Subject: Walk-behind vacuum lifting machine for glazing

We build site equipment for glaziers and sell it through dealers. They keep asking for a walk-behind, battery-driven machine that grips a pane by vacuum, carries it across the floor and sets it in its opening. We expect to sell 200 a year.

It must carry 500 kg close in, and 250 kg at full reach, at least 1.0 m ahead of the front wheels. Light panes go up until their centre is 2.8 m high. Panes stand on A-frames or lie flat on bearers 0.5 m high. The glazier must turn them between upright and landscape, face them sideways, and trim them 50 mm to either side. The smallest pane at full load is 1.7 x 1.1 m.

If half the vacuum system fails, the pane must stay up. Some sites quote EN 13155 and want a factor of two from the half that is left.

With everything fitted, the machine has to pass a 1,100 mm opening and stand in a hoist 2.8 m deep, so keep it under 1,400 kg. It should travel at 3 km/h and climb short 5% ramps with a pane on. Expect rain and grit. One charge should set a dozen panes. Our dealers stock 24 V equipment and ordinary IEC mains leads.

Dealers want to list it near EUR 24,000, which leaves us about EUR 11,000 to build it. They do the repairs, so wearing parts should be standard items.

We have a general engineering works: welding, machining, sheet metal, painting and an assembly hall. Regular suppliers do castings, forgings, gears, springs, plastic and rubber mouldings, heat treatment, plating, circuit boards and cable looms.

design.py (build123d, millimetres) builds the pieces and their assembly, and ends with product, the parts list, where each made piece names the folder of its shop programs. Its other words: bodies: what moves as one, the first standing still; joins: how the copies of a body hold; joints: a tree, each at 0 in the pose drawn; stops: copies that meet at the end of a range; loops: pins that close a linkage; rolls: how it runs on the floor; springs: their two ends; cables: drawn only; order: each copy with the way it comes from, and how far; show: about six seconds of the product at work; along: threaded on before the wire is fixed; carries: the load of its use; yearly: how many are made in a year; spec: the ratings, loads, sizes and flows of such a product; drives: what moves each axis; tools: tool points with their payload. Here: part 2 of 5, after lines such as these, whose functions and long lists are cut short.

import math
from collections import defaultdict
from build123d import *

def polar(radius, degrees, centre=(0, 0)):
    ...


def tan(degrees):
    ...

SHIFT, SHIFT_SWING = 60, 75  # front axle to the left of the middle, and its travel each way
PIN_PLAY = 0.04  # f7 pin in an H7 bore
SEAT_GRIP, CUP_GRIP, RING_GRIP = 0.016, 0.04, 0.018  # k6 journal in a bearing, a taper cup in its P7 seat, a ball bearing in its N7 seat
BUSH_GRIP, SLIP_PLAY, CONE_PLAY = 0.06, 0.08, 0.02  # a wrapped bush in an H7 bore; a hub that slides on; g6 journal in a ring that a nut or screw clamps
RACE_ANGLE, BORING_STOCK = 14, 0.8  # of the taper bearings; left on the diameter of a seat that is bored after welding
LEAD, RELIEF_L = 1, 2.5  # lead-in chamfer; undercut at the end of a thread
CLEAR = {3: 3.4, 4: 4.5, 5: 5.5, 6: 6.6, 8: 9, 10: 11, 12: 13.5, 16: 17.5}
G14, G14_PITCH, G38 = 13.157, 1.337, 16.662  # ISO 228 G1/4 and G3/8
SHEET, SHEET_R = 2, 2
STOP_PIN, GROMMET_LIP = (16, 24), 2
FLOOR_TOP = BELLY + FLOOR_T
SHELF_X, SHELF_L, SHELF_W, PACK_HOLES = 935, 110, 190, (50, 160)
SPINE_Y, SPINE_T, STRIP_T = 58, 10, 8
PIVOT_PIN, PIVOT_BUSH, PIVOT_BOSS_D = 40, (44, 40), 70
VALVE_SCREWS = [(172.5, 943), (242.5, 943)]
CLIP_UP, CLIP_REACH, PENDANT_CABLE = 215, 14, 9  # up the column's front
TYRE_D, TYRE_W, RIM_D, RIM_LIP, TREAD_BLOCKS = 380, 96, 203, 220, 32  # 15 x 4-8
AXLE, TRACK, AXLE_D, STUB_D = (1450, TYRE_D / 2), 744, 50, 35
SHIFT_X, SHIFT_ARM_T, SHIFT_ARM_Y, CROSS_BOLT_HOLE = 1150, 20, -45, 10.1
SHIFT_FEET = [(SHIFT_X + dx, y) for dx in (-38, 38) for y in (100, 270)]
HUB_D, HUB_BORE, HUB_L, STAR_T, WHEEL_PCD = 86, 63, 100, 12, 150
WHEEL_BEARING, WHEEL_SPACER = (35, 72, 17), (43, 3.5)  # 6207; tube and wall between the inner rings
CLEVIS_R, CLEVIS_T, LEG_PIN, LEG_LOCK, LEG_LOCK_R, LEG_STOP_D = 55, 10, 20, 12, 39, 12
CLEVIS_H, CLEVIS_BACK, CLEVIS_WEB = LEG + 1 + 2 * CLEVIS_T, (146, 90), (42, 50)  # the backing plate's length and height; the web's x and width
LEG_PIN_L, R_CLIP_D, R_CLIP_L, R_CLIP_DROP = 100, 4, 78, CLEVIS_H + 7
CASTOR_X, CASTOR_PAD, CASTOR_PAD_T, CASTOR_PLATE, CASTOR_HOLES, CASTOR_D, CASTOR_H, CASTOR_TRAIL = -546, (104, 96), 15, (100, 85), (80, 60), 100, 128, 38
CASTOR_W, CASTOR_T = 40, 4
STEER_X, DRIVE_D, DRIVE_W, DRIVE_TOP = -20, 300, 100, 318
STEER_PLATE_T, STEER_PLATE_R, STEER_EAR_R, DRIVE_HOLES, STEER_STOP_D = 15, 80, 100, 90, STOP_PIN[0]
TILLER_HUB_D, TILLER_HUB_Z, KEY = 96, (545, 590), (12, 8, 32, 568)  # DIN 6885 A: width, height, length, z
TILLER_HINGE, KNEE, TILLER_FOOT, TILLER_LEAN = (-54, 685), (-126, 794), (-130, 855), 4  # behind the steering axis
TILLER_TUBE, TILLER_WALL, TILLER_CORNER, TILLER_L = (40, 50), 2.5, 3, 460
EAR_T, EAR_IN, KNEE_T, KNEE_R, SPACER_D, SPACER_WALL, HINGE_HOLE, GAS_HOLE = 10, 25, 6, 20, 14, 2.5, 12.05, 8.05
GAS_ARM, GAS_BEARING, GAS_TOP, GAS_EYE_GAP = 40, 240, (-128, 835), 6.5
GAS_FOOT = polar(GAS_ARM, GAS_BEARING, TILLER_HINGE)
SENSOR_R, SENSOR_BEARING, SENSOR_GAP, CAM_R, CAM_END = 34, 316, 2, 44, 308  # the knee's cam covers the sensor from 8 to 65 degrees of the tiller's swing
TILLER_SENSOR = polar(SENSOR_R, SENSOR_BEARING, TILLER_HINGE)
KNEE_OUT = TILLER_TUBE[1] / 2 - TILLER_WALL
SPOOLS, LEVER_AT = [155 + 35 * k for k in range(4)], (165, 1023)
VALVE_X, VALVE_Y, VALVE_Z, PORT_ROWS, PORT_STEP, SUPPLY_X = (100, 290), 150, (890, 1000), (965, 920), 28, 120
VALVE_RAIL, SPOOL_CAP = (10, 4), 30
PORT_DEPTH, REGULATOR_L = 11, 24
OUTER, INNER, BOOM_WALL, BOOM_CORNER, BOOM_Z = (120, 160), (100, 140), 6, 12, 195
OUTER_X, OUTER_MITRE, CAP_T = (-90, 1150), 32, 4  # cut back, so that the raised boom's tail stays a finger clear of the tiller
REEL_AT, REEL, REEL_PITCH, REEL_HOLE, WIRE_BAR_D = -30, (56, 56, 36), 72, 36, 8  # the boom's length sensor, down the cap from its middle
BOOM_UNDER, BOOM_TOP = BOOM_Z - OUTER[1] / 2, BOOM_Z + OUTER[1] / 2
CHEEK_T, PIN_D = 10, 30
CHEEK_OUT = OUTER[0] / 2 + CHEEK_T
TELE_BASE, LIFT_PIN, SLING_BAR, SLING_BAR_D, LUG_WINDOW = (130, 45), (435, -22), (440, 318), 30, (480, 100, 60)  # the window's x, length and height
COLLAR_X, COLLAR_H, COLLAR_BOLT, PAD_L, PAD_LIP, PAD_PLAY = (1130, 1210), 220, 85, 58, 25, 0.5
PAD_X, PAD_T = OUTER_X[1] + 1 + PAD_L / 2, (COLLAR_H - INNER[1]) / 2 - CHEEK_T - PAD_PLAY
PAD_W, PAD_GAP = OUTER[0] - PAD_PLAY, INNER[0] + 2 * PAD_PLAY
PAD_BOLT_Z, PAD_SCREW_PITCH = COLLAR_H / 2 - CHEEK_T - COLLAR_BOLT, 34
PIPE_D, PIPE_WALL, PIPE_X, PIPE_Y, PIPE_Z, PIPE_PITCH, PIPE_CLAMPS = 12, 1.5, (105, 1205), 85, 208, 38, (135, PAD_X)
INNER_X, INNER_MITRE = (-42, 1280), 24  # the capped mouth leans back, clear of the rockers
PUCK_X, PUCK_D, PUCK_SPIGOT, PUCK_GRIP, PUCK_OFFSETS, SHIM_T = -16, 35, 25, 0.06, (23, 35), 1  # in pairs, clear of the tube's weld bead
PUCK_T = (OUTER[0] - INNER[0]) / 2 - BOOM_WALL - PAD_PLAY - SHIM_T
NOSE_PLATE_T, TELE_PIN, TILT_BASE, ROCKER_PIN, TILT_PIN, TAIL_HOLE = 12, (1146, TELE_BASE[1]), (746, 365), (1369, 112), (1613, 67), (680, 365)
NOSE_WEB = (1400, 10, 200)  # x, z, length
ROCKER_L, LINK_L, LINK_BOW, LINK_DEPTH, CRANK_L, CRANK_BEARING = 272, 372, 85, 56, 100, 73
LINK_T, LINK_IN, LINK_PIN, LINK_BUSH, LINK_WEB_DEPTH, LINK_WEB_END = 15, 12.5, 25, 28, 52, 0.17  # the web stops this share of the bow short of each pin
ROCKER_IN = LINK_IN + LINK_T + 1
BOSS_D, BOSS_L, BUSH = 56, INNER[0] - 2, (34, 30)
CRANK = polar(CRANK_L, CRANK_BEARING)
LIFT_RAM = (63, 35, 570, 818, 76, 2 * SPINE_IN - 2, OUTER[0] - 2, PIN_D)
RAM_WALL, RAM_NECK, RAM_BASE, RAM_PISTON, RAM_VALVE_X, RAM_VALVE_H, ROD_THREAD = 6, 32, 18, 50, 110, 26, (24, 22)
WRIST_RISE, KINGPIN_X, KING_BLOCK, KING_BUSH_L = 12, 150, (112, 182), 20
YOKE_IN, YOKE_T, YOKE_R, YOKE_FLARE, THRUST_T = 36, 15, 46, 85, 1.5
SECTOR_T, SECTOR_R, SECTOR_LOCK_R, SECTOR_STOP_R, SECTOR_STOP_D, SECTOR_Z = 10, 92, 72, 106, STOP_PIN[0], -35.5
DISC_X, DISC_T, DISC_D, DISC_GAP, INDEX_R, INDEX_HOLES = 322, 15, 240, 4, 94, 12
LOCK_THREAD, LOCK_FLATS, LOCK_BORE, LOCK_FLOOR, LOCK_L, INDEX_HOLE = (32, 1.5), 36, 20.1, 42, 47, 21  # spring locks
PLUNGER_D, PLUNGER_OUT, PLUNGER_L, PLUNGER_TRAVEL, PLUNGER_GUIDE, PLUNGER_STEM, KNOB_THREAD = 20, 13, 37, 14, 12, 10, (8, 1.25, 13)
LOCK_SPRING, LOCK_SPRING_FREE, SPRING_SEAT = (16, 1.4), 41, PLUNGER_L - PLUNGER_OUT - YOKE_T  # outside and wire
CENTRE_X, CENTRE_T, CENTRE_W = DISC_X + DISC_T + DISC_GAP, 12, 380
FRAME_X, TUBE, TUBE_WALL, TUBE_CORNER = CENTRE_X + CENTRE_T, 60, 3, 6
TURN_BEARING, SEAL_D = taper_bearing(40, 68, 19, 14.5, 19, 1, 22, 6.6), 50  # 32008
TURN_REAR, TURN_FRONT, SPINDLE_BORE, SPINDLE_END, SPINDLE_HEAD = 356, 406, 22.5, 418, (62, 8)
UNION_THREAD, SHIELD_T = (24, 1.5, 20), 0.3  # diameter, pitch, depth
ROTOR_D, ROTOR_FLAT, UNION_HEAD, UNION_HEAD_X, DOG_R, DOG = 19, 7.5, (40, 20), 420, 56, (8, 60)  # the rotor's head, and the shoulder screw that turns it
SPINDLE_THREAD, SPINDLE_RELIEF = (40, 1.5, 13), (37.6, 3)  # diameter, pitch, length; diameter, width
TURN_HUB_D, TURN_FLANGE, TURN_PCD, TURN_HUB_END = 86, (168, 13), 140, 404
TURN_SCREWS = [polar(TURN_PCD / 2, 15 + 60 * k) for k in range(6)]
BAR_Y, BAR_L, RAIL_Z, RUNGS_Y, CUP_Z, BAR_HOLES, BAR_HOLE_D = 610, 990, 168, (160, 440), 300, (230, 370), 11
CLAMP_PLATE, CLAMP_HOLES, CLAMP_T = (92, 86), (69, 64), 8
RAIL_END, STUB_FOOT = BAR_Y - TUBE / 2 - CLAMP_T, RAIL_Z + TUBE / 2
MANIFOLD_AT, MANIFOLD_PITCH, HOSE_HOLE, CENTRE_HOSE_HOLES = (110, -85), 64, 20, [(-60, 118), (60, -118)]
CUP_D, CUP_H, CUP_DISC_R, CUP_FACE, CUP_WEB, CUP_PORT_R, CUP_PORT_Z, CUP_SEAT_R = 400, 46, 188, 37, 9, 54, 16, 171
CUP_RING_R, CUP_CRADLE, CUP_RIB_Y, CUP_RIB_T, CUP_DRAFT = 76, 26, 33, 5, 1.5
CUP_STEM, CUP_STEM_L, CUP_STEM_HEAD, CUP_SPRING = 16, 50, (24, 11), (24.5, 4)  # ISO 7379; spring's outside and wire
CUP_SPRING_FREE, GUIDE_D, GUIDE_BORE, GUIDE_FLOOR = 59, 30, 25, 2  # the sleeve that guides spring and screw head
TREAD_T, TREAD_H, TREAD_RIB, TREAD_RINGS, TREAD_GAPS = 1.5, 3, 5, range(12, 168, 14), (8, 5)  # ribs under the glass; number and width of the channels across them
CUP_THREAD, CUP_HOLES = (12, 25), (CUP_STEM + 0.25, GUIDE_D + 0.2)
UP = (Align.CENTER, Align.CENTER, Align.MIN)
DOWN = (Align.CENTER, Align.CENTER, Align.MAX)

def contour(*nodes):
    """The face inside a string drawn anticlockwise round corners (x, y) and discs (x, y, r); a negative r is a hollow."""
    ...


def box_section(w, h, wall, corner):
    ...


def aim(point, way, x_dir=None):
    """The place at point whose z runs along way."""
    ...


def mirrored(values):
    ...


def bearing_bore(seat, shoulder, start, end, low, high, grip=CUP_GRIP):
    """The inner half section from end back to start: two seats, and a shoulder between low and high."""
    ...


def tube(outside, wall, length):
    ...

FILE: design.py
def make_tiller_ear():
    top = TILLER_HUB_Z[1]
    with BuildPart() as ear:
        with BuildSketch(Plane.XZ):
            add(contour((-30, top), (24, top), (16, top + 16), (-18, top + 38), (*TILLER_SENSOR, 12), (*TILLER_HINGE, 22), (*GAS_FOOT, 17), (-62, top + 14)))
            with Locations(TILLER_SENSOR):
                Circle(12 / 2, mode=Mode.SUBTRACT)  # M12 x 1
            with Locations(TILLER_HINGE):
                Circle(HINGE_HOLE / 2, mode=Mode.SUBTRACT)
            with Locations(GAS_FOOT):
                Circle(SPACER_D / 2 + 0.2, mode=Mode.SUBTRACT)
        extrude(amount=EAR_T / 2, both=True)
    return ear.part


def make_tiller_knee():
    """Its heel meets the stop boss with the tiller upright, its back with the tiller down."""
    heel = [polar(SPACER_D / 2, GAS_BEARING + 90, polar(r, GAS_BEARING, TILLER_HINGE)) for r in (KNEE_R + 2, GAS_ARM + 8)]
    top = polar(40, 90 + TILLER_LEAN, TILLER_FOOT)
    with BuildPart() as knee:
        with BuildSketch(Plane.XZ):
            add(contour((*TILLER_HINGE, KNEE_R), (*KNEE, KNEE_R)))
            add(contour((*KNEE, 17), (*top, 17)))
            add(contour(TILLER_HINGE, *heel, *(polar(CAM_R, CAM_END - back, TILLER_HINGE) for back in (32, 16, 0))))
            with Locations(TILLER_HINGE):
                Circle(HINGE_HOLE / 2, mode=Mode.SUBTRACT)
            with Locations(GAS_TOP):
                Circle(GAS_HOLE / 2, mode=Mode.SUBTRACT)
        extrude(amount=KNEE_T / 2, both=True)
    return knee.part


def make_tiller_tube():
    with BuildPart() as piece:
        with BuildSketch():
            add(box_section(*TILLER_TUBE, TILLER_WALL, TILLER_CORNER))
        extrude(amount=TILLER_L)
        with Locations(aim((0, 0, TILLER_L - 25), (1, 0, 0))):
            Hole(CLEAR[8] / 2)
    return piece.part


def make_stop_boss():
    return tube(SPACER_D, (SPACER_D - GAS_HOLE) / 2, EAR_IN + EAR_T - GAS_EYE_GAP / 2)


def make_eye_spacer():
    return tube(SPACER_D, SPACER_WALL, KNEE_OUT - KNEE_T - GAS_EYE_GAP / 2)


# Boom


def make_outer_boom():
    lean = OUTER[1] * tan(OUTER_MITRE)
    with BuildPart() as boom:
        with BuildSketch(Plane.YZ.offset(OUTER_X[1])):
            with Locations((0, BOOM_Z)):
                add(box_section(*OUTER, BOOM_WALL, BOOM_CORNER))
        extrude(amount=OUTER_X[0] - OUTER_X[1] - lean)
        split(bisect_by=Plane((OUTER_X[0], 0, BOOM_Z), z_dir=(1, 0, -tan(OUTER_MITRE))))
    return boom.part


def make_boom_cap():
    with BuildPart() as cap:
        with BuildSketch():
            RectangleRounded(round(OUTER[1] / math.cos(math.radians(OUTER_MITRE))) - 6, OUTER[0] - 4, BOOM_CORNER - 2)
            with Locations((REEL_AT, 0)):
                Circle(REEL_HOLE / 2, mode=Mode.SUBTRACT)  # the length sensor's wire is hooked on through it
                with GridLocations(0, REEL_PITCH, 1, 2):
                    Circle(4 / 2, mode=Mode.SUBTRACT)
        extrude(amount=CAP_T)
    return cap.part


def make_wire_bar():
    with BuildPart() as bar:
        Cylinder(WIRE_BAR_D / 2, INNER[0] - 2 * BOOM_WALL)
    return bar.part


def make_boom_cheek():
    top = BOOM_TOP - BOOM_CORNER - 6
    with BuildPart() as cheek:
        with BuildSketch(Plane.XZ):
            add(contour((-10, -10, 108), (145, 0, 20), (169, BOOM_UNDER), (160, top), (-44, top), (-143, 184), (-142, 140)))
            Circle(PIVOT_PIN / 2, mode=Mode.SUBTRACT)
            with Locations(TELE_BASE):
                Circle(PIN_D / 2, mode=Mode.SUBTRACT)
            with Locations((PIPE_CLAMPS[0], PIPE_Z)):
                Circle(6 / 2, mode=Mode.SUBTRACT)
        extrude(amount=CHEEK_T / 2, both=True)
    return cheek.part


def make_lift_lug():
    with BuildPart() as lug:
        with BuildSketch(Plane.XZ):
            add(contour((*LIFT_PIN, 32), (575, BOOM_UNDER), (575, BOOM_TOP - 5), (470, 290, 50), (SLING_BAR[0] - 6, SLING_BAR[1] + 8, 36), (372, BOOM_TOP), (372, BOOM_UNDER)))
            with Locations(LIFT_PIN):
                Circle(PIN_D / 2, mode=Mode.SUBTRACT)
            with Locations(SLING_BAR):
                Circle(SLING_BAR_D / 2 + 0.2, mode=Mode.SUBTRACT)
            with Locations((LUG_WINDOW[0], BOOM_Z)):
                RectangleRounded(*LUG_WINDOW[1:], 15, mode=Mode.SUBTRACT)  # welded round to the boom
        extrude(amount=CHEEK_T / 2, both=True)
    return lug.part


def make_sling_bar():
    with BuildPart() as bar:
        Cylinder(SLING_BAR_D / 2, 2 * CHEEK_OUT)
    return bar.part


def make_collar_cheek():
    with BuildPart() as cheek:
        with BuildSketch(Plane.XZ):
            with Locations((sum(COLLAR_X) / 2, BOOM_Z)):
                Rectangle(COLLAR_X[1] - COLLAR_X[0], COLLAR_H)
            chamfer(vertices().group_by(Axis.X)[0], 18)
            with Locations((PAD_X, BOOM_Z)), GridLocations(0, 2 * COLLAR_BOLT, 1, 2):
                Circle(CLEAR[10] / 2, mode=Mode.SUBTRACT)
            with Locations((PAD_X, PIPE_Z)):
                Circle(6 / 2, mode=Mode.SUBTRACT)
        extrude(amount=CHEEK_T / 2, both=True)
    return cheek.part


def collar_strap(with_screws):
    with BuildPart() as strap:
        with BuildSketch():
            Rectangle(COLLAR_X[1] - OUTER_X[1], OUTER[0])
            if with_screws:
                with GridLocations(PAD_SCREW_PITCH, 0, 2, 1):
                    Circle(10 / 2, mode=Mode.SUBTRACT)  # set screws take up the pads' play
        extrude(amount=CHEEK_T)
    return strap.part


def make_collar_strap():
    return collar_strap(False)


def make_adjusting_strap():
    return collar_strap(True)


def make_mouth_pad():
    """Its channel is milled to the measured width of the inner tube; a groove across its back straddles the collar's bolt."""
    with BuildPart() as pad:
        Box(PAD_L, PAD_W, PAD_T + PAD_LIP, align=UP)
        with Locations((0, 0, PAD_T)):
            Box(PAD_L, PAD_GAP, PAD_LIP, align=UP, mode=Mode.SUBTRACT)
        Box(CLEAR[10], PAD_W, PAD_BOLT_Z + CLEAR[10] / 2, align=UP, mode=Mode.SUBTRACT)
    return pad.part


def make_tail_puck():
    with BuildPart() as puck:
        Cylinder(PUCK_D / 2, PUCK_T, align=UP)
        chamfer(puck.edges().group_by(Axis.Z)[-1], LEAD)
        Cylinder((PUCK_SPIGOT + PUCK_GRIP) / 2, BOOM_WALL + SHIM_T, align=DOWN)
        chamfer(puck.edges().group_by(Axis.Z)[0], LEAD)
    return puck.part


def make_boom_pipe():
    return tube(PIPE_D, PIPE_WALL, PIPE_X[1] - PIPE_X[0])


PUCKS = [*(aim((PUCK_X, y, BOOM_Z + side * INNER[1] / 2), (0, 0, side)) for side in (-1, 1) for y in mirrored(PUCK_OFFSETS[:1])),
         *(aim((PUCK_X, side * INNER[0] / 2, BOOM_Z + z), (0, side, 0)) for side in (-1, 1) for z in mirrored(PUCK_OFFSETS[1:]))]


def make_inner_boom():
    with BuildPart() as boom:
        with BuildSketch(Plane.YZ.offset(INNER_X[0])):
            with Locations((0, BOOM_Z)):
                add(box_section(*INNER, BOOM_WALL, BOOM_CORNER))
        extrude(amount=INNER_X[1] - INNER_X[0] + INNER[1])
        split(bisect_by=Plane((INNER_X[1], 0, BOOM_Z), z_dir=(-1, 0, -tan(INNER_MITRE))))
        with Locations(*PUCKS):
            Hole(PUCK_SPIGOT / 2, BOOM_WALL + 1)
    return boom.part


def make_nose_cap():
    """It closes the inner tube's mouth, and keeps it square when a pane that is turned aside twists the boom."""
    with BuildPart() as cap:
        with BuildSketch():
            RectangleRounded(round(INNER[1] / math.cos(math.radians(INNER_MITRE))) - 6, INNER[0] - 4, BOOM_CORNER - 2)
        extrude(amount=CAP_T)
    return cap.part


def make_nose_plate():
    rear, under, top = COLLAR_X[1] + 4, TILT_BASE[1] - 33, TILT_BASE[1] + 31
    with BuildPart() as plate:
        with BuildSketch(Plane.XZ):
            add(contour((673, under + 12, 12), (rear - 20, under - 20, -20), (rear - 10, TELE_PIN[1] + 43, -10), (*TELE_PIN, 32), (1520, 25, 50), (*TILT_PIN, 50),
                        (1180, top - 40, 40), (673, top - 12, 12)))
            with Locations(TELE_PIN, TILT_BASE, ROCKER_PIN, TILT_PIN):
                Circle(PIN_D / 2, mode=Mode.SUBTRACT)
            with Locations(TAIL_HOLE):
                Circle(6, mode=Mode.SUBTRACT)
        extrude(amount=NOSE_PLATE_T / 2, both=True)
    return plate.part


def make_nose_web():
    with BuildPart() as web:
        with BuildSketch():
            Rectangle(NOSE_WEB[2], INNER[0])
        extrude(amount=STRIP_T)
    return web.part


# Tilt linkage and wrist


def make_rocker_plate():
    with BuildPart() as plate:
        with BuildSketch(Plane.XZ):
            add(contour((0, 0, 41), (ROCKER_L, 0, 28)))
            Circle(BOSS_D / 2 + 0.2, mode=Mode.SUBTRACT)
            with Locations((ROCKER_L, 0)):
                Circle(LINK_PIN / 2, mode=Mode.SUBTRACT)
        extrude(amount=LINK_T / 2, both=True)
    return plate.part


LINK_ARC = [(0, 0), (LINK_L / 2, LINK_BOW), (LINK_L, 0)]


def make_link_plate():
    with BuildPart() as plate:
        with BuildSketch(Plane.XZ):
            SlotArc(Edge.make_three_point_arc(*LINK_ARC), LINK_DEPTH)
            with Locations((0, 0), (LINK_L, 0)):
                Circle(LINK_BUSH / 2, mode=Mode.SUBTRACT)
        extrude(amount=LINK_T / 2, both=True)
    return plate.part


def make_link_web():
    with BuildPart() as web:
        with BuildSketch(Plane.XZ):
            SlotArc(Edge.make_three_point_arc(*LINK_ARC).trim(LINK_WEB_END, 1 - LINK_WEB_END), LINK_WEB_DEPTH)
        extrude(amount=LINK_IN, both=True)
    return web.part


def make_wrist_cheek():
    low, high = WRIST_RISE + SECTOR_Z + SECTOR_T, WRIST_RISE + YOKE_IN - THRUST_T - 1
    with BuildPart() as cheek:
        with BuildSketch(Plane.XZ):
            add(contour((0, 0, 43), (100, low), (KING_BLOCK[1] - 8, low), (KING_BLOCK[1] - 8, high), (92, high + 20, -20), (*CRANK, 29)))
            Circle(BOSS_D / 2 + 0.2, mode=Mode.SUBTRACT)
            with Locations(CRANK):
                Circle(LINK_PIN / 2, mode=Mode.SUBTRACT)
        extrude(amount=LINK_T / 2, both=True)
    return cheek.part


def make_king_block():
    low = SECTOR_Z + SECTOR_T
    with BuildPart() as block:
        with Locations((sum(KING_BLOCK) / 2, 0, low)):
            Box(KING_BLOCK[1] - KING_BLOCK[0], 2 * ROCKER_IN, YOKE_IN - THRUST_T - low, align=UP)
        with Locations((KINGPIN_X, 0)):
            Hole(BUSH[0] / 2)
    return block.part


def make_sector():
    with BuildPart() as sector:
        with BuildSketch(Plane.XY.offset(SECTOR_Z)):
            Circle(SECTOR_R)
            with Locations((-SECTOR_STOP_D / 2, 0)):
                Rectangle(SECTOR_R, 2 * SECTOR_STOP_R + 16, align=(Align.MAX, Align.CENTER))  # its ears meet the stop pin
            with Locations((KING_BLOCK[0] - KINGPIN_X, 0)):
                Rectangle(SECTOR_R, 3 * SECTOR_R, align=(Align.MAX, Align.CENTER), mode=Mode.SUBTRACT)
            Circle(BUSH[0] / 2 + 0.5, mode=Mode.SUBTRACT)
            with PolarLocations(SECTOR_LOCK_R, 7, -90, 180, endpoint=True):
                Circle(INDEX_HOLE / 2, mode=Mode.SUBTRACT)
        extrude(amount=SECTOR_T)
    return sector.part


def yoke_plate(with_lock):
    with BuildPart() as plate:
        with BuildSketch():
            add(contour((KINGPIN_X, 0, YOKE_R), (DISC_X, -YOKE_FLARE), (DISC_X, YOKE_FLARE)))
            with Locations((KINGPIN_X, 0)):
                Circle(PIN_D / 2, mode=Mode.SUBTRACT)
            if with_lock:
                with Locations((KINGPIN_X + SECTOR_LOCK_R, 0)):
                    Circle(LOCK_THREAD[0] / 2, mode=Mode.SUBTRACT)
                with Locations((KINGPIN_X + SECTOR_STOP_R, 0)):
                    Circle(SECTOR_STOP_D / 2 + 0.2, mode=Mode.SUBTRACT)
        extrude(amount=YOKE_T)
    return plate.part


def make_yoke_top():
    return yoke_plate(False)


def make_yoke_bottom():
    return yoke_plate(True)


def make_yoke_disc():
    with BuildPart() as disc:
        with BuildSketch(Plane.YZ.offset(DISC_X)):
            Circle(DISC_D / 2)
            Circle(SEAL_D / 2 + 0.1, mode=Mode.SUBTRACT)
            with Locations((0, INDEX_R)):
                Circle(LOCK_THREAD[0] / 2, mode=Mode.SUBTRACT)
        extrude(amount=DISC_T)
    return disc.part


def make_lock_barrel():
    r, relief = LOCK_THREAD[0] / 2, LOCK_THREAD[0] / 2 - 0.8 * LOCK_THREAD[1]
    with BuildPart() as barrel:  # M32 x 1.5
        with BuildSketch():
            RegularPolygon(LOCK_FLATS / 2, 6, major_radius=False)
        extrude(amount=LOCK_L)
        with BuildSketch(Plane.XZ):
            Polygon((0, -YOKE_T), (r - LEAD, -YOKE_T), (r, LEAD - YOKE_T), (r, -RELIEF_L), (relief, -RELIEF_L), (relief, 0), (0, 0), align=None)
        revolve(axis=Axis.Z)
        with Locations((0, 0, LOCK_FLOOR)):
            Cylinder(LOCK_BORE / 2, LOCK_FLOOR + YOKE_T, align=DOWN, mode=Mode.SUBTRACT)
        Hole(PLUNGER_STEM / 2 + 0.1)
    return barrel.part


def make_lock_plunger():
    r, guide, stem, (d, pitch, length) = (PLUNGER_D - PIN_PLAY) / 2, PLUNGER_GUIDE / 2, PLUNGER_STEM / 2, KNOB_THREAD
    tip, stop, relief, end = SPRING_SEAT - PLUNGER_L, LOCK_FLOOR - PLUNGER_TRAVEL, d / 2 - 0.72 * pitch, LOCK_L + length
    with BuildPart() as plunger:
        with BuildSketch(Plane.XZ):
            Polygon((0, tip), (r - LEAD, tip), (r, tip + LEAD), (r, SPRING_SEAT), (guide, SPRING_SEAT), (guide, stop), (stem, stop), (stem, LOCK_L),
                    (relief, LOCK_L), (relief, LOCK_L + RELIEF_L), (d / 2, LOCK_L + RELIEF_L), (d / 2, end - LEAD), (d / 2 - LEAD, end), (0, end), align=None)
        revolve(axis=Axis.Z)
    return plunger.part


def make_lock_spring():
    return tube(*LOCK_SPRING, LOCK_FLOOR - SPRING_SEAT)


def make_rotation_spindle():
    r, bore, head, start = TURN_BEARING[0] / 2, SPINDLE_BORE / 2, SPINDLE_HEAD[0] / 2, DISC_X - SPINDLE_HEAD[1]
    thread, relief, journal = SPINDLE_END - SPINDLE_THREAD[2], SPINDLE_RELIEF[0] / 2, r + SEAT_GRIP / 2
    port, floor = UNION_THREAD[0] / 2, start + UNION_THREAD[2]
    with BuildPart() as spindle:  # M40 x 1.5 for the lock nut, M24 x 1.5 for the rotary union
        with BuildSketch(Plane.XZ):
            Polygon((bore, floor), (port, floor), (port, start), (head, start), (head, DISC_X), (SEAL_D / 2, DISC_X), (SEAL_D / 2, TURN_REAR - LEAD),
                    (SEAL_D / 2 - LEAD, TURN_REAR), (journal, TURN_REAR),
                    (journal, thread - SPINDLE_RELIEF[1]), (relief, thread - SPINDLE_RELIEF[1]), (relief, thread), (r, thread), (r, SPINDLE_END - LEAD), (r - LEAD, SPINDLE_END),
                    (bore + LEAD, SPINDLE_END), (bore, SPINDLE_END - LEAD), align=None)
        revolve(axis=Axis.Z)
    return spindle.part


def make_rotation_hub():
    r, flange, start, width = TURN_HUB_D / 2, TURN_FLANGE[0] / 2, CENTRE_X + 1, TURN_BEARING[2]
    face = FRAME_X + TURN_FLANGE[1]
    with BuildPart() as hub:
        with BuildSketch(Plane.XZ):
            Polygon((r - LEAD, start), (r, start + LEAD), (r, FRAME_X), (flange, FRAME_X), (flange, face - LEAD), (flange - LEAD, face), (r, face), (r, TURN_HUB_END - LEAD), (r - LEAD, TURN_HUB_END),
                    *bearing_bore(TURN_BEARING[1], 61, start, TURN_HUB_END, TURN_REAR + width, TURN_FRONT - width), align=None)
        revolve(axis=Axis.Z)
        with Locations((0, 0, face)), Locations(*TURN_SCREWS):
            Hole(CLEAR[12] / 2)
        with Locations((0, DOG_R, face)):
            Hole(6 / 2)  # for the screw that turns the rotary union
    return hub.part


# Cup frame


def make_centre_plate():
    with BuildPart() as plate:
        with BuildSketch(Plane.YZ.offset(CENTRE_X)):
            RectangleRounded(CENTRE_W, 2 * STUB_FOOT - 2 * TUBE_CORNER, 6)
            Circle(TURN_HUB_D / 2 + 0.1, mode=Mode.SUBTRACT)
            with Locations(*TURN_SCREWS):
                Circle(12 / 2, mode=Mode.SUBTRACT)
            with PolarLocations(INDEX_R, INDEX_HOLES):
                Circle(INDEX_HOLE / 2, mode=Mode.SUBTRACT)
            with Locations(*[(y, MANIFOLD_AT[1]) for y in mirrored(MANIFOLD_AT[:1])]), GridLocations(0, MANIFOLD_PITCH, 1, 2):
                Circle(4 / 2, mode=Mode.SUBTRACT)
            with Locations(*CENTRE_HOSE_HOLES):
                Circle(HOSE_HOLE / 2, mode=Mode.SUBTRACT)
        extrude(amount=CENTRE_T)
    return plate.part


def frame_tube(start, end, side_holes=(), side_d=BAR_HOLE_D, cups=()):
    """Square tube along z, with holes through its sides and seats for cups."""
    with BuildPart() as piece:
        with BuildSketch(Plane.XY.offset(start)):
            add(box_section(TUBE, TUBE, TUBE_WALL, TUBE_CORNER))
        extrude(amount=end - start)
        for z in side_holes:
            with Locations(aim((0, 0, z), (0, 1, 0))):
                Hole(side_d / 2)
        for z in cups:
            with Locations(aim((-TUBE / 2, 0, z), (-1, 0, 0))):
                CounterBoreHole(CUP_HOLES[0] / 2, CUP_HOLES[1] / 2, 2 * TUBE_WALL)
    return piece.part


def make_rail():
    return frame_tube(-RAIL_END, RAIL_END)


def make_rung():
    return frame_tube(TUBE / 2 - RAIL_Z, RAIL_Z - TUBE / 2, [0], HOSE_HOLE)


def make_cup_stub():
    return frame_tube(STUB_FOOT, BAR_L / 2, BAR_HOLES, cups=[CUP_Z])


def make_cup_bar():
    return frame_tube(-BAR_L / 2, BAR_L / 2, [0, *mirrored(BAR_HOLES)], cups=mirrored([CUP_Z]))


def clamp_plate(hole):
    with BuildPart() as plate:
        with BuildSketch(Plane.XZ):
            RectangleRounded(*CLAMP_PLATE, 6)
            with GridLocations(*CLAMP_HOLES, 2, 2):
                Circle(hole / 2, mode=Mode.SUBTRACT)
        extrude(amount=CLAMP_T / 2, both=True)
    return plate.part


def make_rail_end():
    return clamp_plate(8)


def make_clamp_plate():
    return clamp_plate(CLEAR[8])


def cup_casting(stock=0):
    """The ribbed disc, face toward +z, with stock on the faces that are turned. A cradle along y straddles the bar."""
    back, ring, lean = CUP_FACE - CUP_WEB, CUP_RING_R, tan(CUP_DRAFT)

    def wall(middle, top, half=CUP_RIB_T / 2):
        foot = half + (back + 1 - top) * lean
        return contour((middle - half, top), (middle + half, top), (middle + foot, back + 1), (middle - foot, back + 1))

    def gap(half, floor):
        mouth = half + (floor + CUP_CRADLE + 1) * lean
        return contour((-mouth, -CUP_CRADLE - 1), (mouth, -CUP_CRADLE - 1), (half, floor), (-half, floor))

    with BuildPart() as disc:
        with BuildSketch(Plane.XZ):
            Polygon((0, back), (ring - 9, back), (ring - 7, -CUP_CRADLE), (ring - 1, -CUP_CRADLE), (ring + 1, back - 6), (CUP_DISC_R + 0.85 * stock, back + 2),
                    (CUP_DISC_R + stock, CUP_FACE + stock), (0, CUP_FACE + stock), align=None)
        revolve(axis=Axis.Z)
        with BuildSketch(Plane.YZ):
            add(gap(CUP_RIB_Y - 3, CUP_PORT_Z + 2))  # windows for the valve's handle
        extrude(amount=ring + 2, both=True, mode=Mode.SUBTRACT)
        for plane, middle, reach in ((Plane.XZ, TUBE / 2 + 4, 62), (Plane.YZ, CUP_RIB_Y, 63)):
            with BuildSketch(plane):
                add([wall(side, -CUP_CRADLE) for side in mirrored([middle])])
            extrude(amount=reach, both=True)
        with BuildSketch(Plane.XZ):
            add(gap(TUBE / 2 + 0.8, 3))
        extrude(amount=ring + 2, both=True, mode=Mode.SUBTRACT)
        with Locations((0, 0, back + 1)):
            Cone(16, 18, back + 1 + stock, align=DOWN)
        with BuildSketch(Plane.YZ.offset(TUBE / 2 + 4)):
            add(wall(0, CUP_PORT_Z + 2, 15))
        extrude(amount=ring - TUBE / 2 - 8)
        with Locations((CUP_PORT_R, 0, CUP_PORT_Z + 2)):
            Cone(12.5, 13, 2 + stock, align=DOWN)
        fillet([edge for edge in disc.edges() if abs(edge.bounding_box().min.Z - back) + abs(edge.bounding_box().max.Z - back) < 0.01], 2.5)
    return disc.part


def make_cup_disc():
    with BuildPart() as disc:
        add(cup_casting())
        Cylinder(CUP_THREAD[0] / 2, CUP_THREAD[1], align=UP, mode=Mode.SUBTRACT)
        with Locations((CUP_PORT_R, 0, CUP_PORT_Z)):
            Cylinder(G14 / 2, CUP_FACE, align=UP, mode=Mode.SUBTRACT)
    return disc.part


LIP_FRONT = [(CUP_SEAT_R, CUP_FACE), (CUP_SEAT_R + 0.5, CUP_FACE + 3), (CUP_DISC_R - 5, CUP_FACE + 3.5), (CUP_D / 2 - 1, CUP_H), (CUP_D / 2, CUP_H - 1.5)]
LIP_BACK = [(CUP_DISC_R + 4, CUP_FACE), (CUP_DISC_R + 3, CUP_FACE - 7), (CUP_DISC_R, CUP_FACE - 7), (CUP_DISC_R, CUP_FACE)]


def make_cup_lip():
    with BuildPart() as lip:
        with BuildSketch(Plane.XZ):
            Polygon(*(LIP_FRONT + LIP_BACK)[::-1], align=None)
        revolve(axis=Axis.Z)
    return lip.part


def make_cup_tread():
    """Hard rubber ribs that bear the glass and grip it; the channels across them lead the air to the port."""
    with BuildPart() as tread:
        with BuildSketch(Plane.XY.offset(CUP_FACE)):
            for r in reversed(TREAD_RINGS):
                Circle(r + TREAD_RIB / 2)
                Circle(r - TREAD_RIB / 2, mode=Mode.SUBTRACT)
            with PolarLocations(0, TREAD_GAPS[0] // 2, angular_range=180):
                Rectangle(CUP_D, TREAD_GAPS[1], mode=Mode.SUBTRACT)
        extrude(amount=TREAD_H)
        with Locations((0, 0, CUP_FACE)):
            Cylinder(CUP_SEAT_R - 0.5, TREAD_T, align=UP)
        with Locations((CUP_PORT_R, 0, CUP_FACE + TREAD_H)):
            Hole(G14 / 2 + 1)
    return tread.part


def make_cup_guide():
    with BuildPart() as guide:  # its floor lies against the bar's front wall, at z = 0
        Cylinder(GUIDE_D / 2, TUBE - TUBE_WALL, align=UP)
        chamfer(guide.edges().group_by(Axis.Z)[0], LEAD / 2)
        with Locations((0, 0, TUBE - TUBE_WALL)):
            CounterBoreHole(CUP_HOLES[0] / 2, GUIDE_BORE / 2, TUBE - TUBE_WALL - GUIDE_FLOOR)
    return guide.part


def make_cup_spring():
    return tube(*CUP_SPRING, CUP_STEM_L - TUBE_WALL - GUIDE_FLOOR)


# Standard parts

HEADS = {"ISO4762": {4: (7, 4), 6: (10, 6), 8: (13, 8), 10: (16, 10), 12: (18, 12)}, "ISO7380": {3: (5.7, 1.65), 4: (7.6, 2.2), 6: (10.5, 3.3), 8: (14, 4.4)},
         "ISO4017": {8: (13, 5.3), 10: (16, 6.4), 12: (18, 7.5)}}
NUTS = {6: (10, 7), 8: (13, 9.2), 10: (16, 11.4), 16: (24, 19.6)}

def make_screw(standard, d, length):
    with BuildPart() as screw:
        Cylinder(d / 2, length, align=DOWN)
        wide, top = HEADS[standard][d] if standard in HEADS else (d, 0)
        if standard == "ISO10642":
            Cone(d / 2, 1.12 * d, 0.62 * d, align=DOWN)
        if standard == "ISO4762":
            Cylinder(wide / 2, top, align=UP)
        if standard == "ISO7380":
            Cone(wide / 2, 0.36 * d, top, align=UP)
        with BuildSketch(Plane.XY.offset(top)):
            RegularPolygon(wide / 2 if standard == "ISO4017" else 0.29 * d, 6, major_radius=False)
        if standard == "ISO4017":
            extrude(amount=-top)
        else:
            extrude(amount=-0.4 * d, mode=Mode.SUBTRACT)
    return screw.part


def make_nut(d):
    flats, height = NUTS[d]
    with BuildPart() as nut:
        with BuildSketch():
            RegularPolygon(flats / 2, 6, major_radius=False)
        extrude(amount=0.74 * height)
        Cylinder(0.45 * flats, height, align=UP)
        Hole(d / 2)
    return nut.part


def make_shoulder_screw(d, length, thread, thread_l, head):
    with BuildPart() as screw:
        Cylinder(head[0] / 2, head[1], align=UP)
        Cylinder(d / 2 - 0.01, length, align=DOWN)
        Cylinder(thread / 2, length + thread_l, align=DOWN)
        with BuildSketch(Plane.XY.offset(head[1])):
            RegularPolygon(d / 4, 6, major_radius=False)
        extrude(amount=-head[1] / 2, mode=Mode.SUBTRACT)
    return screw.part


def make_leg_pin():
    with BuildPart() as piece:  # ISO 2341 B
        Cylinder(LEG_PIN / 2 - 0.03, LEG_PIN_L, align=DOWN)
        chamfer(piece.edges().group_by(Axis.Z)[0], 2 * LEAD)
        Cylinder(0.75 * LEG_PIN, 4, align=UP)
        chamfer(piece.edges().group_by(Axis.Z)[-1], LEAD)
        with Locations(aim((0, 0, -R_CLIP_DROP), (1, 0, 0))):
            Hole(R_CLIP_D / 2 + 0.5)
    return piece.part


def make_r_clip():
    grip, eye, bend, y = (LEG_PIN + R_CLIP_D) / 2 + 0.05, 2.4 * R_CLIP_D, 2 * R_CLIP_D, 3.2 * R_CLIP_D
    x = math.sqrt((grip + bend) ** 2 - y ** 2)
    back = -x - math.sqrt((bend + eye) ** 2 - (y - eye) ** 2)
    f, g, tip = eye / (eye + bend), grip / (grip + bend), R_CLIP_L + back - eye - R_CLIP_D / 2
    with BuildPart() as clip:  # DIN 11024
        with BuildLine() as wire:
            run = Line((tip, 0), (back, 0))
            for point in ((back - f * (x + back), eye + f * (y - eye)), (-g * x, g * y), (g * x, g * y), (x + 0.77 * bend, y - 0.64 * bend)):
                run = TangentArc(run @ 1, point, tangent=run % 1)
        with BuildSketch(Plane((tip, 0, 0), z_dir=(-1, 0, 0))):
            Circle(R_CLIP_D / 2)
        sweep(path=wire.line)
    return clip.part


def make_lock_pin():
    with BuildPart() as piece:
        Cylinder(LEG_LOCK / 2 - 0.03, CLEVIS_H + 13, align=DOWN)
        chamfer(piece.edges().group_by(Axis.Z)[0], 2 * LEAD)
        Cylinder(8.5, 3, align=UP)
        Box(10, 6, 12, align=UP)
        with Locations((-15, 0, 8)):
            Torus(15, 1.2)
    return piece.part


def make_clinch_nut():
    with BuildPart() as nut:
        Cylinder(7.9 / 2, 2, align=UP)
        Cylinder(5.4 / 2, 0.9, align=DOWN)
        Hole(4 / 2)
    return nut.part


def make_cable_clip():
    with BuildPart() as clip:  # the cable runs along x
        with Locations((0, CLIP_REACH / 2 - 3.5, 0)):
            Box(13, CLIP_REACH + 7, 2, align=UP)
        with Locations(aim((0, CLIP_REACH, PENDANT_CABLE / 2 + 2), (1, 0, 0))):
            Cylinder(PENDANT_CABLE / 2 + 2, 13)
            Hole(PENDANT_CABLE / 2)
        Hole(CLEAR[6] / 2)
    return clip.part


def make_ring(bore, outside, length):
    return tube(outside, (outside - bore) / 2, length)


def make_bush(bore, seat, length):
    return make_ring(bore, seat + BUSH_GRIP, length)


def make_grommet(hole, bore, wall):
    """It lines a hole in a wall that lies under z = 0."""
    with BuildPart() as grommet:
        Cylinder(hole / 2, wall, align=DOWN)
        Cylinder(hole / 2 + GROMMET_LIP, GROMMET_LIP, align=UP)
        with Locations((0, 0, -wall)):
            Cone(hole / 2 - 0.5, hole / 2 + 0.8, GROMMET_LIP, align=DOWN)  # barb
        Hole(bore / 2)
    return grommet.part


def make_key():
    with BuildPart() as key:
        with BuildSketch():
            SlotOverall(KEY[2], KEY[0])
        extrude(amount=KEY[1])
    return key.part


def make_bearing_nut(bore, outside, height):
    with BuildPart() as nut:  # KM series
        with BuildSketch():
            Circle(outside / 2)
            Circle(bore / 2, mode=Mode.SUBTRACT)
            with PolarLocations(outside / 2, 4):
                Rectangle(5, 6, mode=Mode.SUBTRACT)
        extrude(amount=height)
    return nut.part


def make_taper_cup(size):
    """The outer ring of a taper roller bearing; its back lies on z = 0."""
    outside, cup, corner, apex = size[1], size[3], size[5], size[9]
    with BuildPart() as ring:
        Cylinder(outside / 2, cup, align=UP)
        fillet(ring.edges().filter_by(GeomType.CIRCLE).sort_by(Axis.Z)[0], corner)
        Cone(0.04 - apex * tan(RACE_ANGLE), 0.04 + (cup - apex) * tan(RACE_ANGLE), cup, align=UP, mode=Mode.SUBTRACT)
    return ring.part


def make_taper_cone(size):
    """Its inner ring, with rollers and cage."""
    bore, outside, width, _, cone, corner, rollers, roller, lean, apex, reach = size
    taper, slope, long = tan(RACE_ANGLE - lean), tan(2 * lean - RACE_ANGLE), 0.68 * cone
    low, high = width - 0.87 * cone, width - 0.19 * cone
    r_low, r_high = ((z - apex) * slope + 0.05 for z in (low, high))
    cage, flare = (bore + outside) / 4 + 0.2 * roller, 0.41 * cone * tan(lean)
    with BuildPart() as ring:
        with Locations((0, 0, (low + high) / 2)):
            Cone(cage - flare, cage + flare, 0.82 * cone)
            Cone(cage - flare - 0.12 * roller, cage + flare - 0.12 * roller, 0.82 * cone, mode=Mode.SUBTRACT)
        with Locations(*[Rot(0, 0, 360 * k / rollers) * Pos(0, 0, apex) * Rot(0, lean, 0) * Pos(0, 0, reach) for k in range(rollers)]):
            Cone((reach - long / 2) * taper, (reach + long / 2) * taper, long)
        with BuildSketch(Plane.XZ):
            Polygon((bore / 2, width - cone), (r_low + 0.12 * roller, width - cone), (r_low + 0.12 * roller, low), (r_low, low), (r_high, high),
                    (r_high + 0.35 * roller, high), (r_high + 0.35 * roller, width), (bore / 2, width), align=None)
        revolve(axis=Axis.Z)
        fillet(ring.edges().filter_by(GeomType.CIRCLE).group_by(Axis.Z)[-1].sort_by(SortBy.RADIUS)[0], corner)
    return ring.part


def make_ball_ring(inner):
    bore, outside, width = WHEEL_BEARING
    with BuildPart() as ring:
        with BuildSketch(Plane.XZ):
            if inner:
                Polygon((bore / 2, 0), (23.5, 0), (23.5, 5.5), (26.5, 8.5), (23.5, 11.5), (23.5, width), (bore / 2, width), align=None)
            else:
                Polygon((23.55, 0.5), (31, 0.5), (31, 0), (outside / 2, 0), (outside / 2, width), (31, width), (31, width - 0.5), (23.55, width - 0.5), (23.55, 11.5), (26.55, 8.5), (23.55, 5.5), align=None)
        revolve(axis=Axis.Z)
    return ring.part


def make_shaft_seal(shaft, outside):
    with BuildPart() as seal:
        with BuildSketch(Plane.XZ):
            Polygon((shaft / 2 + 1, 0), (outside / 2 + 0.1, 0), (outside / 2 + 0.1, 8), (outside / 2 - 2, 8), (outside / 2 - 2, 2),
                    (shaft / 2 + 3, 2), (shaft / 2 + 3, 7), (shaft / 2, 7), (shaft / 2, 5), align=None)
        revolve(axis=Axis.Z)
    return seal.part


def make_bearing_shield(size):
    r, edge, lip = size[0] / 2 + size[5], size[1] / 2 - 1, size[3] - size[2] + 0.1
    with BuildPart() as shield:
        with BuildSketch(Plane.XZ):
            Polygon((r, 0), (edge - SHIELD_T, 0), (edge - SHIELD_T, lip), (edge, lip), (edge, SHIELD_T), (r, SHIELD_T), align=None)
        revolve(axis=Axis.Z)
    return shield.part


def make_ball_knob():
    with BuildPart() as knob:  # DIN 319 C32
        with Locations((0, 0, 13)):
            Sphere(16)
        split(bisect_by=Plane.XY)
        Cylinder(KNOB_THREAD[0] / 2, 15, align=UP, mode=Mode.SUBTRACT)
    return knob.part


# Wheels and drive


def make_tyre():
    r, w, seat, lip = TYRE_D / 2, TYRE_W / 2, RIM_D / 2, RIM_LIP / 2
    half = [(seat, w - 10), (lip, w - 10), (lip + 2, w - 4), (140, w), (r - 24, w - 2), (r - 11, w - 7), (r - 3.5, w - 19), (r - 1.5, 18), (r - 7, 17), (r - 7, 13), (r, 12)]
    with BuildPart() as tyre:
        with BuildSketch(Plane.XZ):
            Polygon(*[(x, -z) for x, z in half], *half[::-1], align=None)
        revolve(axis=Axis.Z)
        for side in (-1, 1):
            with BuildSketch(Plane.XY.offset(side * 15)):
                with PolarLocations(r, TREAD_BLOCKS, side * 90 / TREAD_BLOCKS):
                    Rectangle(30, 9)
            extrude(amount=side * w, mode=Mode.SUBTRACT)
    return tyre.part


def make_rim():
    seat, lip, w, face = RIM_D / 2, RIM_LIP / 2, TYRE_W / 2 - 10, -STAR_T / 2
    with BuildPart() as rim:
        with BuildSketch(Plane.XZ):
            Polygon((HUB_D / 2 + 0.2, face - 8), (seat - 4, face - 8), (seat - 4, -w - 4), (lip, -w - 5), (lip, -w), (seat, -w), (seat, w), (lip, w), (lip, w + 5), (seat - 4, w + 4),
                    (seat - 4, face), (HUB_D / 2 + 0.2, face), align=None)
        revolve(axis=Axis.Z)
        with PolarLocations(WHEEL_PCD / 2, 5):
            Hole(CLEAR[12] / 2)
        with BuildSketch():
            with PolarLocations(WHEEL_PCD / 2, 5, 36):
                SlotOverall(32, 18, rotation=90)
        extrude(amount=-20, mode=Mode.SUBTRACT)
    return rim.part


DRIVE_AXLE = aim((0, 0, DRIVE_D / 2), (0, 1, 0))  # z to the left
DRIVE_HUB_D, GEARBOX_Y, LEAD_CHANNEL = 150, (DRIVE_W / 2 + 4, 104), (40, 10)


def make_drive_gearbox():
    with BuildPart() as box:
        with BuildSketch(Plane.XZ.offset(-GEARBOX_Y[0])):
            add(contour((0, DRIVE_D / 2, 84), (70, DRIVE_TOP - 12), (-70, DRIVE_TOP - 12)))
        extrude(amount=-22)
        with BuildSketch(Plane.XZ.offset(-GEARBOX_Y[0])):
            add(contour((0, DRIVE_D / 2 - 6, 60), (0, DRIVE_D / 2 + 76, 34)))
        extrude(amount=GEARBOX_Y[0] - GEARBOX_Y[1])
        with BuildSketch(Plane.XY.offset(DRIVE_TOP)):
            RectangleRounded(140, 2 * GEARBOX_Y[0] + 44, 12)
        extrude(amount=-12)
        with BuildSketch(Plane.XY.offset(DRIVE_TOP)):  # the motor's leads run out of the spindle in this channel
            SlotCenterPoint((0, -GEARBOX_Y[0]), (0, 0), LEAD_CHANNEL[0])
        extrude(amount=-LEAD_CHANNEL[1], mode=Mode.SUBTRACT)
        with Locations((0, -GEARBOX_Y[0], DRIVE_TOP)):
            Box(LEAD_CHANNEL[0], 40, 12, align=(Align.CENTER, Align.MAX, Align.MAX), mode=Mode.SUBTRACT)
        with Locations(DRIVE_AXLE):
            Cylinder(DRIVE_HUB_D / 2, 2 * GEARBOX_Y[0])
        with Locations((0, 0, DRIVE_TOP)), GridLocations(DRIVE_HOLES, DRIVE_HOLES, 2, 2):
            Hole(10 / 2, 12)
    return box.part


def make_drive_cover():
    with BuildPart() as cover:
        Cylinder(53, 5, align=UP)
        chamfer(cover.edges().group_by(Axis.Z)[-1], 1.5)
        with Locations((0, 0, 5)), PolarLocations(45, 6, 30):
            Hole(3.5, 3)
    return cover.part


def make_drive_motor():
    with BuildPart() as motor:
        with BuildSketch():
            Circle(70)
            with PolarLocations(70, 24):
                Rectangle(10, 7, mode=Mode.SUBTRACT)  # cooling ribs
        extrude(amount=48)
        with Locations((40, 62, 4)):
            Box(56, 44, 40, align=UP)  # terminal box
    return motor.part


def make_drive_brake():
    with BuildPart() as brake:
        Cylinder(52, 26, align=UP)
        chamfer(brake.edges().group_by(Axis.Z)[-1], 3)
        with Locations((0, 0, 26)):
            Hole(16, 5)
            with PolarLocations(42, 3):
                Cylinder(4.5, 4, align=UP)
    return brake.part


def make_drive_rim():
    return make_ring(DRIVE_HUB_D + 0.1, 226, DRIVE_W + 4)


def make_drive_tyre():
    with BuildPart() as tyre:
        Cylinder(DRIVE_D / 2, DRIVE_W)
        fillet(tyre.edges().filter_by(GeomType.CIRCLE), 14)
        Hole(113)
    return tyre.part


CASTOR_AXLE = (-CASTOR_TRAIL, 0, CASTOR_H - CASTOR_D / 2)


def make_castor_plate():
    with BuildPart() as plate:
        with BuildSketch():
            RectangleRounded(*CASTOR_PLATE, 8)
            with GridLocations(*CASTOR_HOLES, 2, 2):
                Circle(CLEAR[8] / 2, mode=Mode.SUBTRACT)
        extrude(amount=CASTOR_T)
        Cylinder(29, 9, align=UP)
        Cylinder(6, 22, align=UP)
        with Locations((0, 0, 22)):
            Cylinder(9, 3, align=UP)
    return plate.part


def make_castor_fork():
    with BuildPart() as fork:
        with BuildSketch(Plane.XZ):
            add(contour((-30, 14), (30, 14), (26, 34), (CASTOR_AXLE[0], CASTOR_AXLE[2], 13)))
        extrude(amount=CASTOR_W / 2 + 2 + CASTOR_T, both=True)
        with Locations((0, 0, 21.9)):
            Box(200, CASTOR_W + 4, 200, align=UP, mode=Mode.SUBTRACT)
        with Locations((0, 0, 9.05)):
            Cylinder(31, 8, align=UP)
        Hole(6.05, 25)
        with Locations(aim(CASTOR_AXLE, (0, 1, 0))):
            Cylinder(6, CASTOR_W + 18)
    return fork.part


def make_castor_hub():
    with BuildPart() as hub:
        Cylinder(32, CASTOR_W - 6)
        Cylinder(12, CASTOR_W + 3.6)
        Hole(6.05)
    return hub.part


def make_castor_tyre():
    with BuildPart() as tyre:
        Cylinder(CASTOR_D / 2, CASTOR_W)
        fillet(tyre.edges().filter_by(GeomType.CIRCLE), 7)
        Hole(32)
    return tyre.part


# Tiller head: z up the tiller from the tube's end, its buttons toward +x

HEAD_ROWS = [(0, 0, 44, 62), (40, -4, 58, 84), (130, -15, 84, 104), (200, -15, 84, 92), (236, -16, 76, 86)]  # z, x, depth, width
THROTTLE_AT, HEAD_SPIGOT = (-8, 44, 205), 45


def make_tiller_head():
    with BuildPart() as head:
        for z, x, depth, width in HEAD_ROWS:
            with BuildSketch(Plane.XY.offset(z)):
                with Locations((x, 0)):
                    RectangleRounded(depth, width, 12)
        loft(ruled=True)
        with BuildSketch(Plane.YZ.offset(-26)):  # the wings with their buttons
            add(contour((0, 50), (130, 72, 10), (70, 138, 12), (-70, 138, 12), (-130, 72, 10)))
        extrude(amount=34)
        with Locations(*[aim((-8, y, THROTTLE_AT[2]), (0, 1, 0)) for y in mirrored([THROTTLE_AT[1] - 8])]):
            Cylinder(22, 24)
        Box(TILLER_TUBE[0] - 2 * TILLER_WALL - 0.4, TILLER_TUBE[1] - 2 * TILLER_WALL - 0.8, HEAD_SPIGOT, align=DOWN)
        with Locations(aim((0, 0, -25), (1, 0, 0))):
            Hole(CLEAR[8] / 2)
    return head.part


def make_tiller_grip():
    with BuildPart() as grip:
        with BuildLine(Plane.YZ.offset(-9)) as loop:
            FilletPolyline((-20, 170), (-222, 160), (-200, 84), (-120, 32), (120, 32), (200, 84), (222, 160), (20, 170), radius=30)
        with BuildSketch(Plane(loop.wire() @ 0, z_dir=loop.wire() % 0)):
            Circle(15)
        sweep(path=loop.wire())
        add(make_tiller_head(), mode=Mode.SUBTRACT)
        split(bisect_by=Plane.XZ)
    return grip.part


def make_tiller_grip_left():
    return mirror(make_tiller_grip(), Plane.XZ)


def make_horn_button():
    with BuildPart() as button:
        with BuildSketch():
            RectangleRounded(56, 36, 6)
        extrude(amount=5)
    return button.part


def make_belly_button():
    z, x, depth, width = HEAD_ROWS[-1]
    with BuildPart() as button:
        with BuildSketch(Plane.XY.offset(z)):
            with Locations((x, 0)):
                RectangleRounded(depth, width, 16)
        extrude(amount=22)
        fillet(button.edges().group_by(Axis.Z)[-1], 14)
    return button.part


def make_throttle_wheel():
    with BuildPart() as wheel:
        with BuildSketch():
            Circle(21)
            add(contour((0, 0, 14), (36, 10, 6)))
            add(contour((0, 0, 14), (-32, 14, 6)))
        extrude(amount=30)
    return wheel.part


def make_head_buttons():
    with BuildPart() as buttons:
        with BuildSketch():
            with GridLocations(17, 0, 2, 1):
                RectangleRounded(18, 26, 5)
        extrude(amount=5)
    return buttons.part


TILLER_SENSOR_L = 30


def make_tiller_sensor():
    with BuildPart() as sensor:  # its face is at z = 0
        Cylinder(12 / 2, TILLER_SENSOR_L, align=UP)
        chamfer(sensor.edges().filter_by(GeomType.CIRCLE), LEAD / 2)
    return sensor.part


def make_sensor_nut():
    with BuildPart() as nut:
        with BuildSketch():
            RegularPolygon(17 / 2, 6, major_radius=False)
            Circle(12 / 2, mode=Mode.SUBTRACT)
        extrude(amount=4)
    return nut.part


GAS_LENGTH, GAS_TUBE = math.dist(GAS_FOOT, GAS_TOP), 108


def make_gas_spring_tube():
    with BuildPart() as body:
        with BuildSketch(Plane.XZ):
            add(contour((0, 0, 8), (14, -5), (14, 5)))
            Circle(4.05, mode=Mode.SUBTRACT)
        extrude(amount=3, both=True)
        with Locations(aim((13, 0, 0), (1, 0, 0))):
            Cylinder(9, GAS_TUBE - 13, align=UP)
        with Locations(aim((GAS_TUBE, 0, 0), (1, 0, 0))):
            Hole(4.05, GAS_TUBE - 20)
    return body.part


def make_gas_spring_rod():
    with BuildPart() as rod:
        with BuildSketch(Plane.XZ):
            add(contour((0, 0, 8), (-14, 4), (-14, -4)))
            Circle(4.05, mode=Mode.SUBTRACT)
        extrude(amount=3, both=True)
        with Locations(aim((-12, 0, 0), (-1, 0, 0))):
            Cylinder(4, GAS_LENGTH - GAS_TUBE + 16, align=UP)
    return rod.part


# Hydraulics. A cylinder lies along x from its base pin; its rod is drawn from its own pin.


def ram_ports(ram, way):
    """Seats of the two G3/8 ports, on the side way: one at the base, one behind the gland. Each stands on a holding valve, but for the lift cylinder's, whose rod side carries no load."""
    r = ram[0] / 2 + RAM_WALL
    return [aim(Vector(x, 0, 0) + Vector(way) * out, way) for x, out in ((RAM_VALVE_X, r + RAM_VALVE_H), (ram[3] - ram[4] - 62, r + (12 if ram is LIFT_RAM else RAM_VALVE_H)))]


OVERLOAD_PORT = aim((RAM_VALVE_X + 16, -20, -LIFT_RAM[0] / 2 - RAM_WALL - RAM_VALVE_H / 2), (0, -1, 0))  # G1/4, piston side of the holding valve


def make_barrel(ram, way, gauge_port=None):
    bore, rod, stroke, closed, nose, eye = ram[:6]
    front, on_valve, at_gland = closed - nose, *ram_ports(ram, way)
    with BuildPart() as barrel:
        with Locations(aim((RAM_NECK, 0, 0), (1, 0, 0))):
            Cylinder(bore / 2 + RAM_WALL, front - RAM_NECK, align=UP)
        chamfer(barrel.edges().filter_by(GeomType.CIRCLE), 2)
        with Locations((RAM_NECK / 2 + 1, 0, 0)):
            Box(RAM_NECK, 40, 36)
        with Locations(aim((0, 0, 0), (0, 1, 0))):
            Cylinder(24, eye)
            Hole(PIN_D / 2 + 0.02)
        with Locations(*([on_valve] if ram is LIFT_RAM else [on_valve, at_gland])):
            Box(64, 40, RAM_VALVE_H + 8, align=DOWN)  # counterbalance valve, welded over its port
        with Locations(at_gland):
            Cylinder(13, 16, align=DOWN)
        with Locations(*[on_valve * aim((0, y, 8 - RAM_VALVE_H), (1, 0, 0)) for y in ((0,) if ram is LIFT_RAM else (-10, 10))]):
            Cylinder(3, at_gland.position.X - RAM_VALVE_X, align=UP)  # steel pilot pipes: a valve opens only to pressure at the other port
        with Locations(on_valve, at_gland):
            Hole(G38 / 2, PORT_DEPTH)
        if gauge_port:
            with Locations(gauge_port):
                Hole(G14 / 2, 11)
        with Locations(aim((RAM_NECK + RAM_BASE, 0, 0), (1, 0, 0))):
            Cylinder(bore / 2, stroke + RAM_PISTON, align=UP, mode=Mode.SUBTRACT)
            Cylinder(rod / 2 + 0.05, front, align=UP, mode=Mode.SUBTRACT)
    return barrel.part


def make_rod(ram):
    bore, rod, _, closed, nose = ram[:5]
    start = RAM_NECK + RAM_BASE - closed
    with BuildPart() as piece:
        with Locations(aim((start, 0, 0), (1, 0, 0))):
            Cylinder(bore / 2 - 0.05, RAM_PISTON, align=UP)
            Cylinder(rod / 2, 2 - nose - start, align=UP)
            Cylinder(ROD_THREAD[0] / 2, 2 - nose - start + ROD_THREAD[1], align=UP)
    return piece.part


def make_rod_eye(ram):
    _, rod, _, _, nose, _, eye, pin_d = ram
    with BuildPart() as piece:
        with Locations(aim((2 - nose, 0, 0), (1, 0, 0))):
            Cylinder(rod / 2 + 4, nose - 34, align=UP)
        with Locations((-18, 0, 0)):
            Box(34, min(eye, rod), rod - 4)
        with Locations(aim((0, 0, 0), (0, 1, 0))):
            Cylinder(24, eye)
            Hole(pin_d / 2 + 0.02)
        with Locations(aim((2 - nose, 0, 0), (-1, 0, 0))):
            Hole(ROD_THREAD[0] / 2, ROD_THREAD[1] + 1)
    return piece.part


SHIFT_BARREL, SHIFT_PISTON = (50, 290), 30
SHIFT_PORTS = [aim((SHIFT_X, y, AXLE[1] + 36), (0, 0, 1), (-1, 0, 0)) for y in (135, 235)]
SHIFT_SHOULDER = SHIFT_ARM_Y + SHIFT_ARM_T / 2


def make_shift_barrel():
    with BuildPart() as barrel:
        with Locations(aim((SHIFT_X, SHIFT_BARREL[0], AXLE[1]), (0, 1, 0))):
            Cylinder(25, SHIFT_BARREL[1] - SHIFT_BARREL[0], align=UP)
        for y in {foot[1] for foot in SHIFT_FEET}:
            with Locations((SHIFT_X, y, FLOOR_TOP)):
                Box(98, 24, AXLE[1] - FLOOR_TOP - 14, align=UP)
        with Locations(*SHIFT_PORTS):
            Cylinder(13, 16, align=DOWN)
            Hole(G14 / 2, 11)
        with Locations(*[aim((x, y, FLOOR_TOP), (0, 0, -1)) for x, y in SHIFT_FEET]):
            Hole(10 / 2, 22)
        with Locations(aim((SHIFT_X, SHIFT_BARREL[1] - 12, AXLE[1]), (0, -1, 0))):
            Cylinder(20, 2 * SHIFT_SWING + SHIFT_PISTON, align=UP, mode=Mode.SUBTRACT)
            Cylinder(11.05, SHIFT_BARREL[1], align=UP, mode=Mode.SUBTRACT)
    return barrel.part


def make_shift_rod():
    length = SHIFT_BARREL[1] - 12 - SHIFT_SWING - SHIFT_SHOULDER
    with BuildPart() as rod:
        Cylinder(11, length, align=UP)
        Cylinder(16 / 2, SHIFT_ARM_T + 20, align=DOWN)
        with Locations((0, 0, length)):
            Cylinder(19.95, SHIFT_PISTON, align=DOWN)
    return rod.part


PACK_Z, PACK_T, PACK_MOTOR_L = 92, 70, 160
TIE_BOLTS, TANK_BOLTS = ([aim((-PACK_T / 2, side * y, PACK_Z + side * z), (-1, 0, 0)) for side in (-1, 1)] for y, z in ((0, 44), (47, 47)))
PACK_STUDS = [(x, -62, PACK_Z + 57) for x in (-165, -135)]
PACK_PORTS = [aim((0, y, PACK_Z + 60), (0, 0, 1), (-1, 0, 0)) for y in (-18, 18)]


def make_pack_block():
    with BuildPart() as block:
        Box(PACK_T, SHELF_W - 10, 8, align=UP)
        Box(PACK_T, 112, PACK_Z + 60, align=UP)
        with Locations(*TIE_BOLTS):
            Hole(6 / 2, 14)
        with Locations(*TANK_BOLTS):
            Hole(CLEAR[6] / 2)
        with GridLocations(*PACK_HOLES, 2, 2):
            Hole(CLEAR[8] / 2)
        with Locations(*PACK_PORTS):
            Hole(G38 / 2, 11)
    return block.part


def make_pack_motor():
    with BuildPart() as motor:
        with Locations(aim((-PACK_T / 2, 0, PACK_Z), (-1, 0, 0))):
            Cylinder(58, PACK_MOTOR_L, align=UP)
        fillet(motor.edges().group_by(Axis.X)[0], 6)
        with Locations(*[place * Pos(0, 0, PACK_MOTOR_L) for place in TIE_BOLTS]):
            CounterBoreHole(CLEAR[6] / 2, 5.5, 10)
        with Locations((-150, -62, PACK_Z + 20)):
            Box(56, 44, 50)  # starting contactor
        with Locations(*PACK_STUDS):
            Cylinder(4, 12, align=DOWN)
    return motor.part


def make_pack_tank():
    with BuildPart() as tank:
        with Locations(aim((PACK_T / 2, 0, PACK_Z), (1, 0, 0))):
            Cylinder(80, 165, align=UP)
        fillet(tank.edges().group_by(Axis.X)[-1], 20)
        with Locations(*TANK_BOLTS):
            Hole(6 / 2, PACK_T + 12)
        with Locations((75, 0, PACK_Z + 74)):
            Cylinder(17, 26, align=UP)  # filler and breather
    return tank.part


def valve_port(x, row):
    """The upper row stands further out, so that its hoses pass the lower row's."""
    return aim((x, VALVE_Y + (0 if row else PORT_STEP), PORT_ROWS[row]), (0, 1, 0), (0.5, 0, -math.sqrt(0.75)))


VALVE_PORTS = [valve_port(x, row) for x in (SUPPLY_X, *SPOOLS) for row in (0, 1)]


def make_lever_valve():
    back = SPINE_Y + SHEET
    with BuildPart() as valve:
        with Locations((sum(VALVE_X) / 2, (back + VALVE_Y) / 2, VALVE_Z[0])):
            Box(VALVE_X[1] - VALVE_X[0], VALVE_Y - back, VALVE_Z[1] - VALVE_Z[0], align=UP)
        for x in SPOOLS:
            with Locations((x, VALVE_Y - 25, VALVE_Z[0])):
                Cylinder(15, SPOOL_CAP, align=DOWN)  # centring spring, and a microswitch for each direction
            with Locations((x, VALVE_Y - 15, VALVE_Z[1])):
                Box(30, 40, 10, align=UP)
            with Locations((x, LEVER_AT[0] - 17, VALVE_Z[1] + 8)):
                Box(22, 58, 28, align=UP)
            with Locations((x, LEVER_AT[0] + 2, VALVE_Z[1] + 11)):
                Box(10.2, 34, 30, align=UP, mode=Mode.SUBTRACT)
            with Locations(aim((x, *LEVER_AT), (1, 0, 0))):
                Cylinder(3, 20)
        with Locations((SUPPLY_X, VALVE_Y - 25, VALVE_Z[1])):
            Cylinder(16, 44, align=UP)  # dump valve: without current, the pump's oil runs back to the tank
        with Locations(*VALVE_PORTS[::2]):
            Cylinder(13, PORT_STEP, align=DOWN)
        with Locations(*VALVE_PORTS):
            Hole(G38 / 2, PORT_DEPTH + REGULATOR_L + 2)
        with Locations(*[aim((x, VALVE_Y, z), (0, 1, 0)) for x, z in VALVE_SCREWS]):
            Hole(CLEAR[8] / 2)
    return valve.part


def make_flow_regulator():
    with BuildPart() as insert:
        Cylinder(G38 / 2, REGULATOR_L, align=DOWN)
        with BuildSketch():
            RegularPolygon(4, 6, major_radius=False)
        extrude(amount=-5, mode=Mode.SUBTRACT)
        Hole(2)
    return insert.part


LEVER_L, LEVER_CRANK = 112, 35


def make_valve_lever():
    with BuildPart() as lever:
        with Locations(aim((0, 0, 0), (1, 0, 0))):
            Cylinder(9, 10)
        Cylinder(4, LEVER_L, align=UP)
        with Locations(Pos(0, 0, LEVER_L - 2) * Rot(-LEVER_CRANK, 0, 0)):
            Cylinder(4, 10, align=UP)
        with Locations(aim((0, 0, 0), (1, 0, 0))):
            Hole(3.05)
    return lever.part


def make_lever_knob():
    with BuildPart() as knob:
        with Locations((0, 0, 10)):
            Cone(8, 11.5, 44, align=UP)
        fillet(knob.edges().group_by(Axis.Z)[-1], 8)
    return knob.part


BLOCK_H = 52
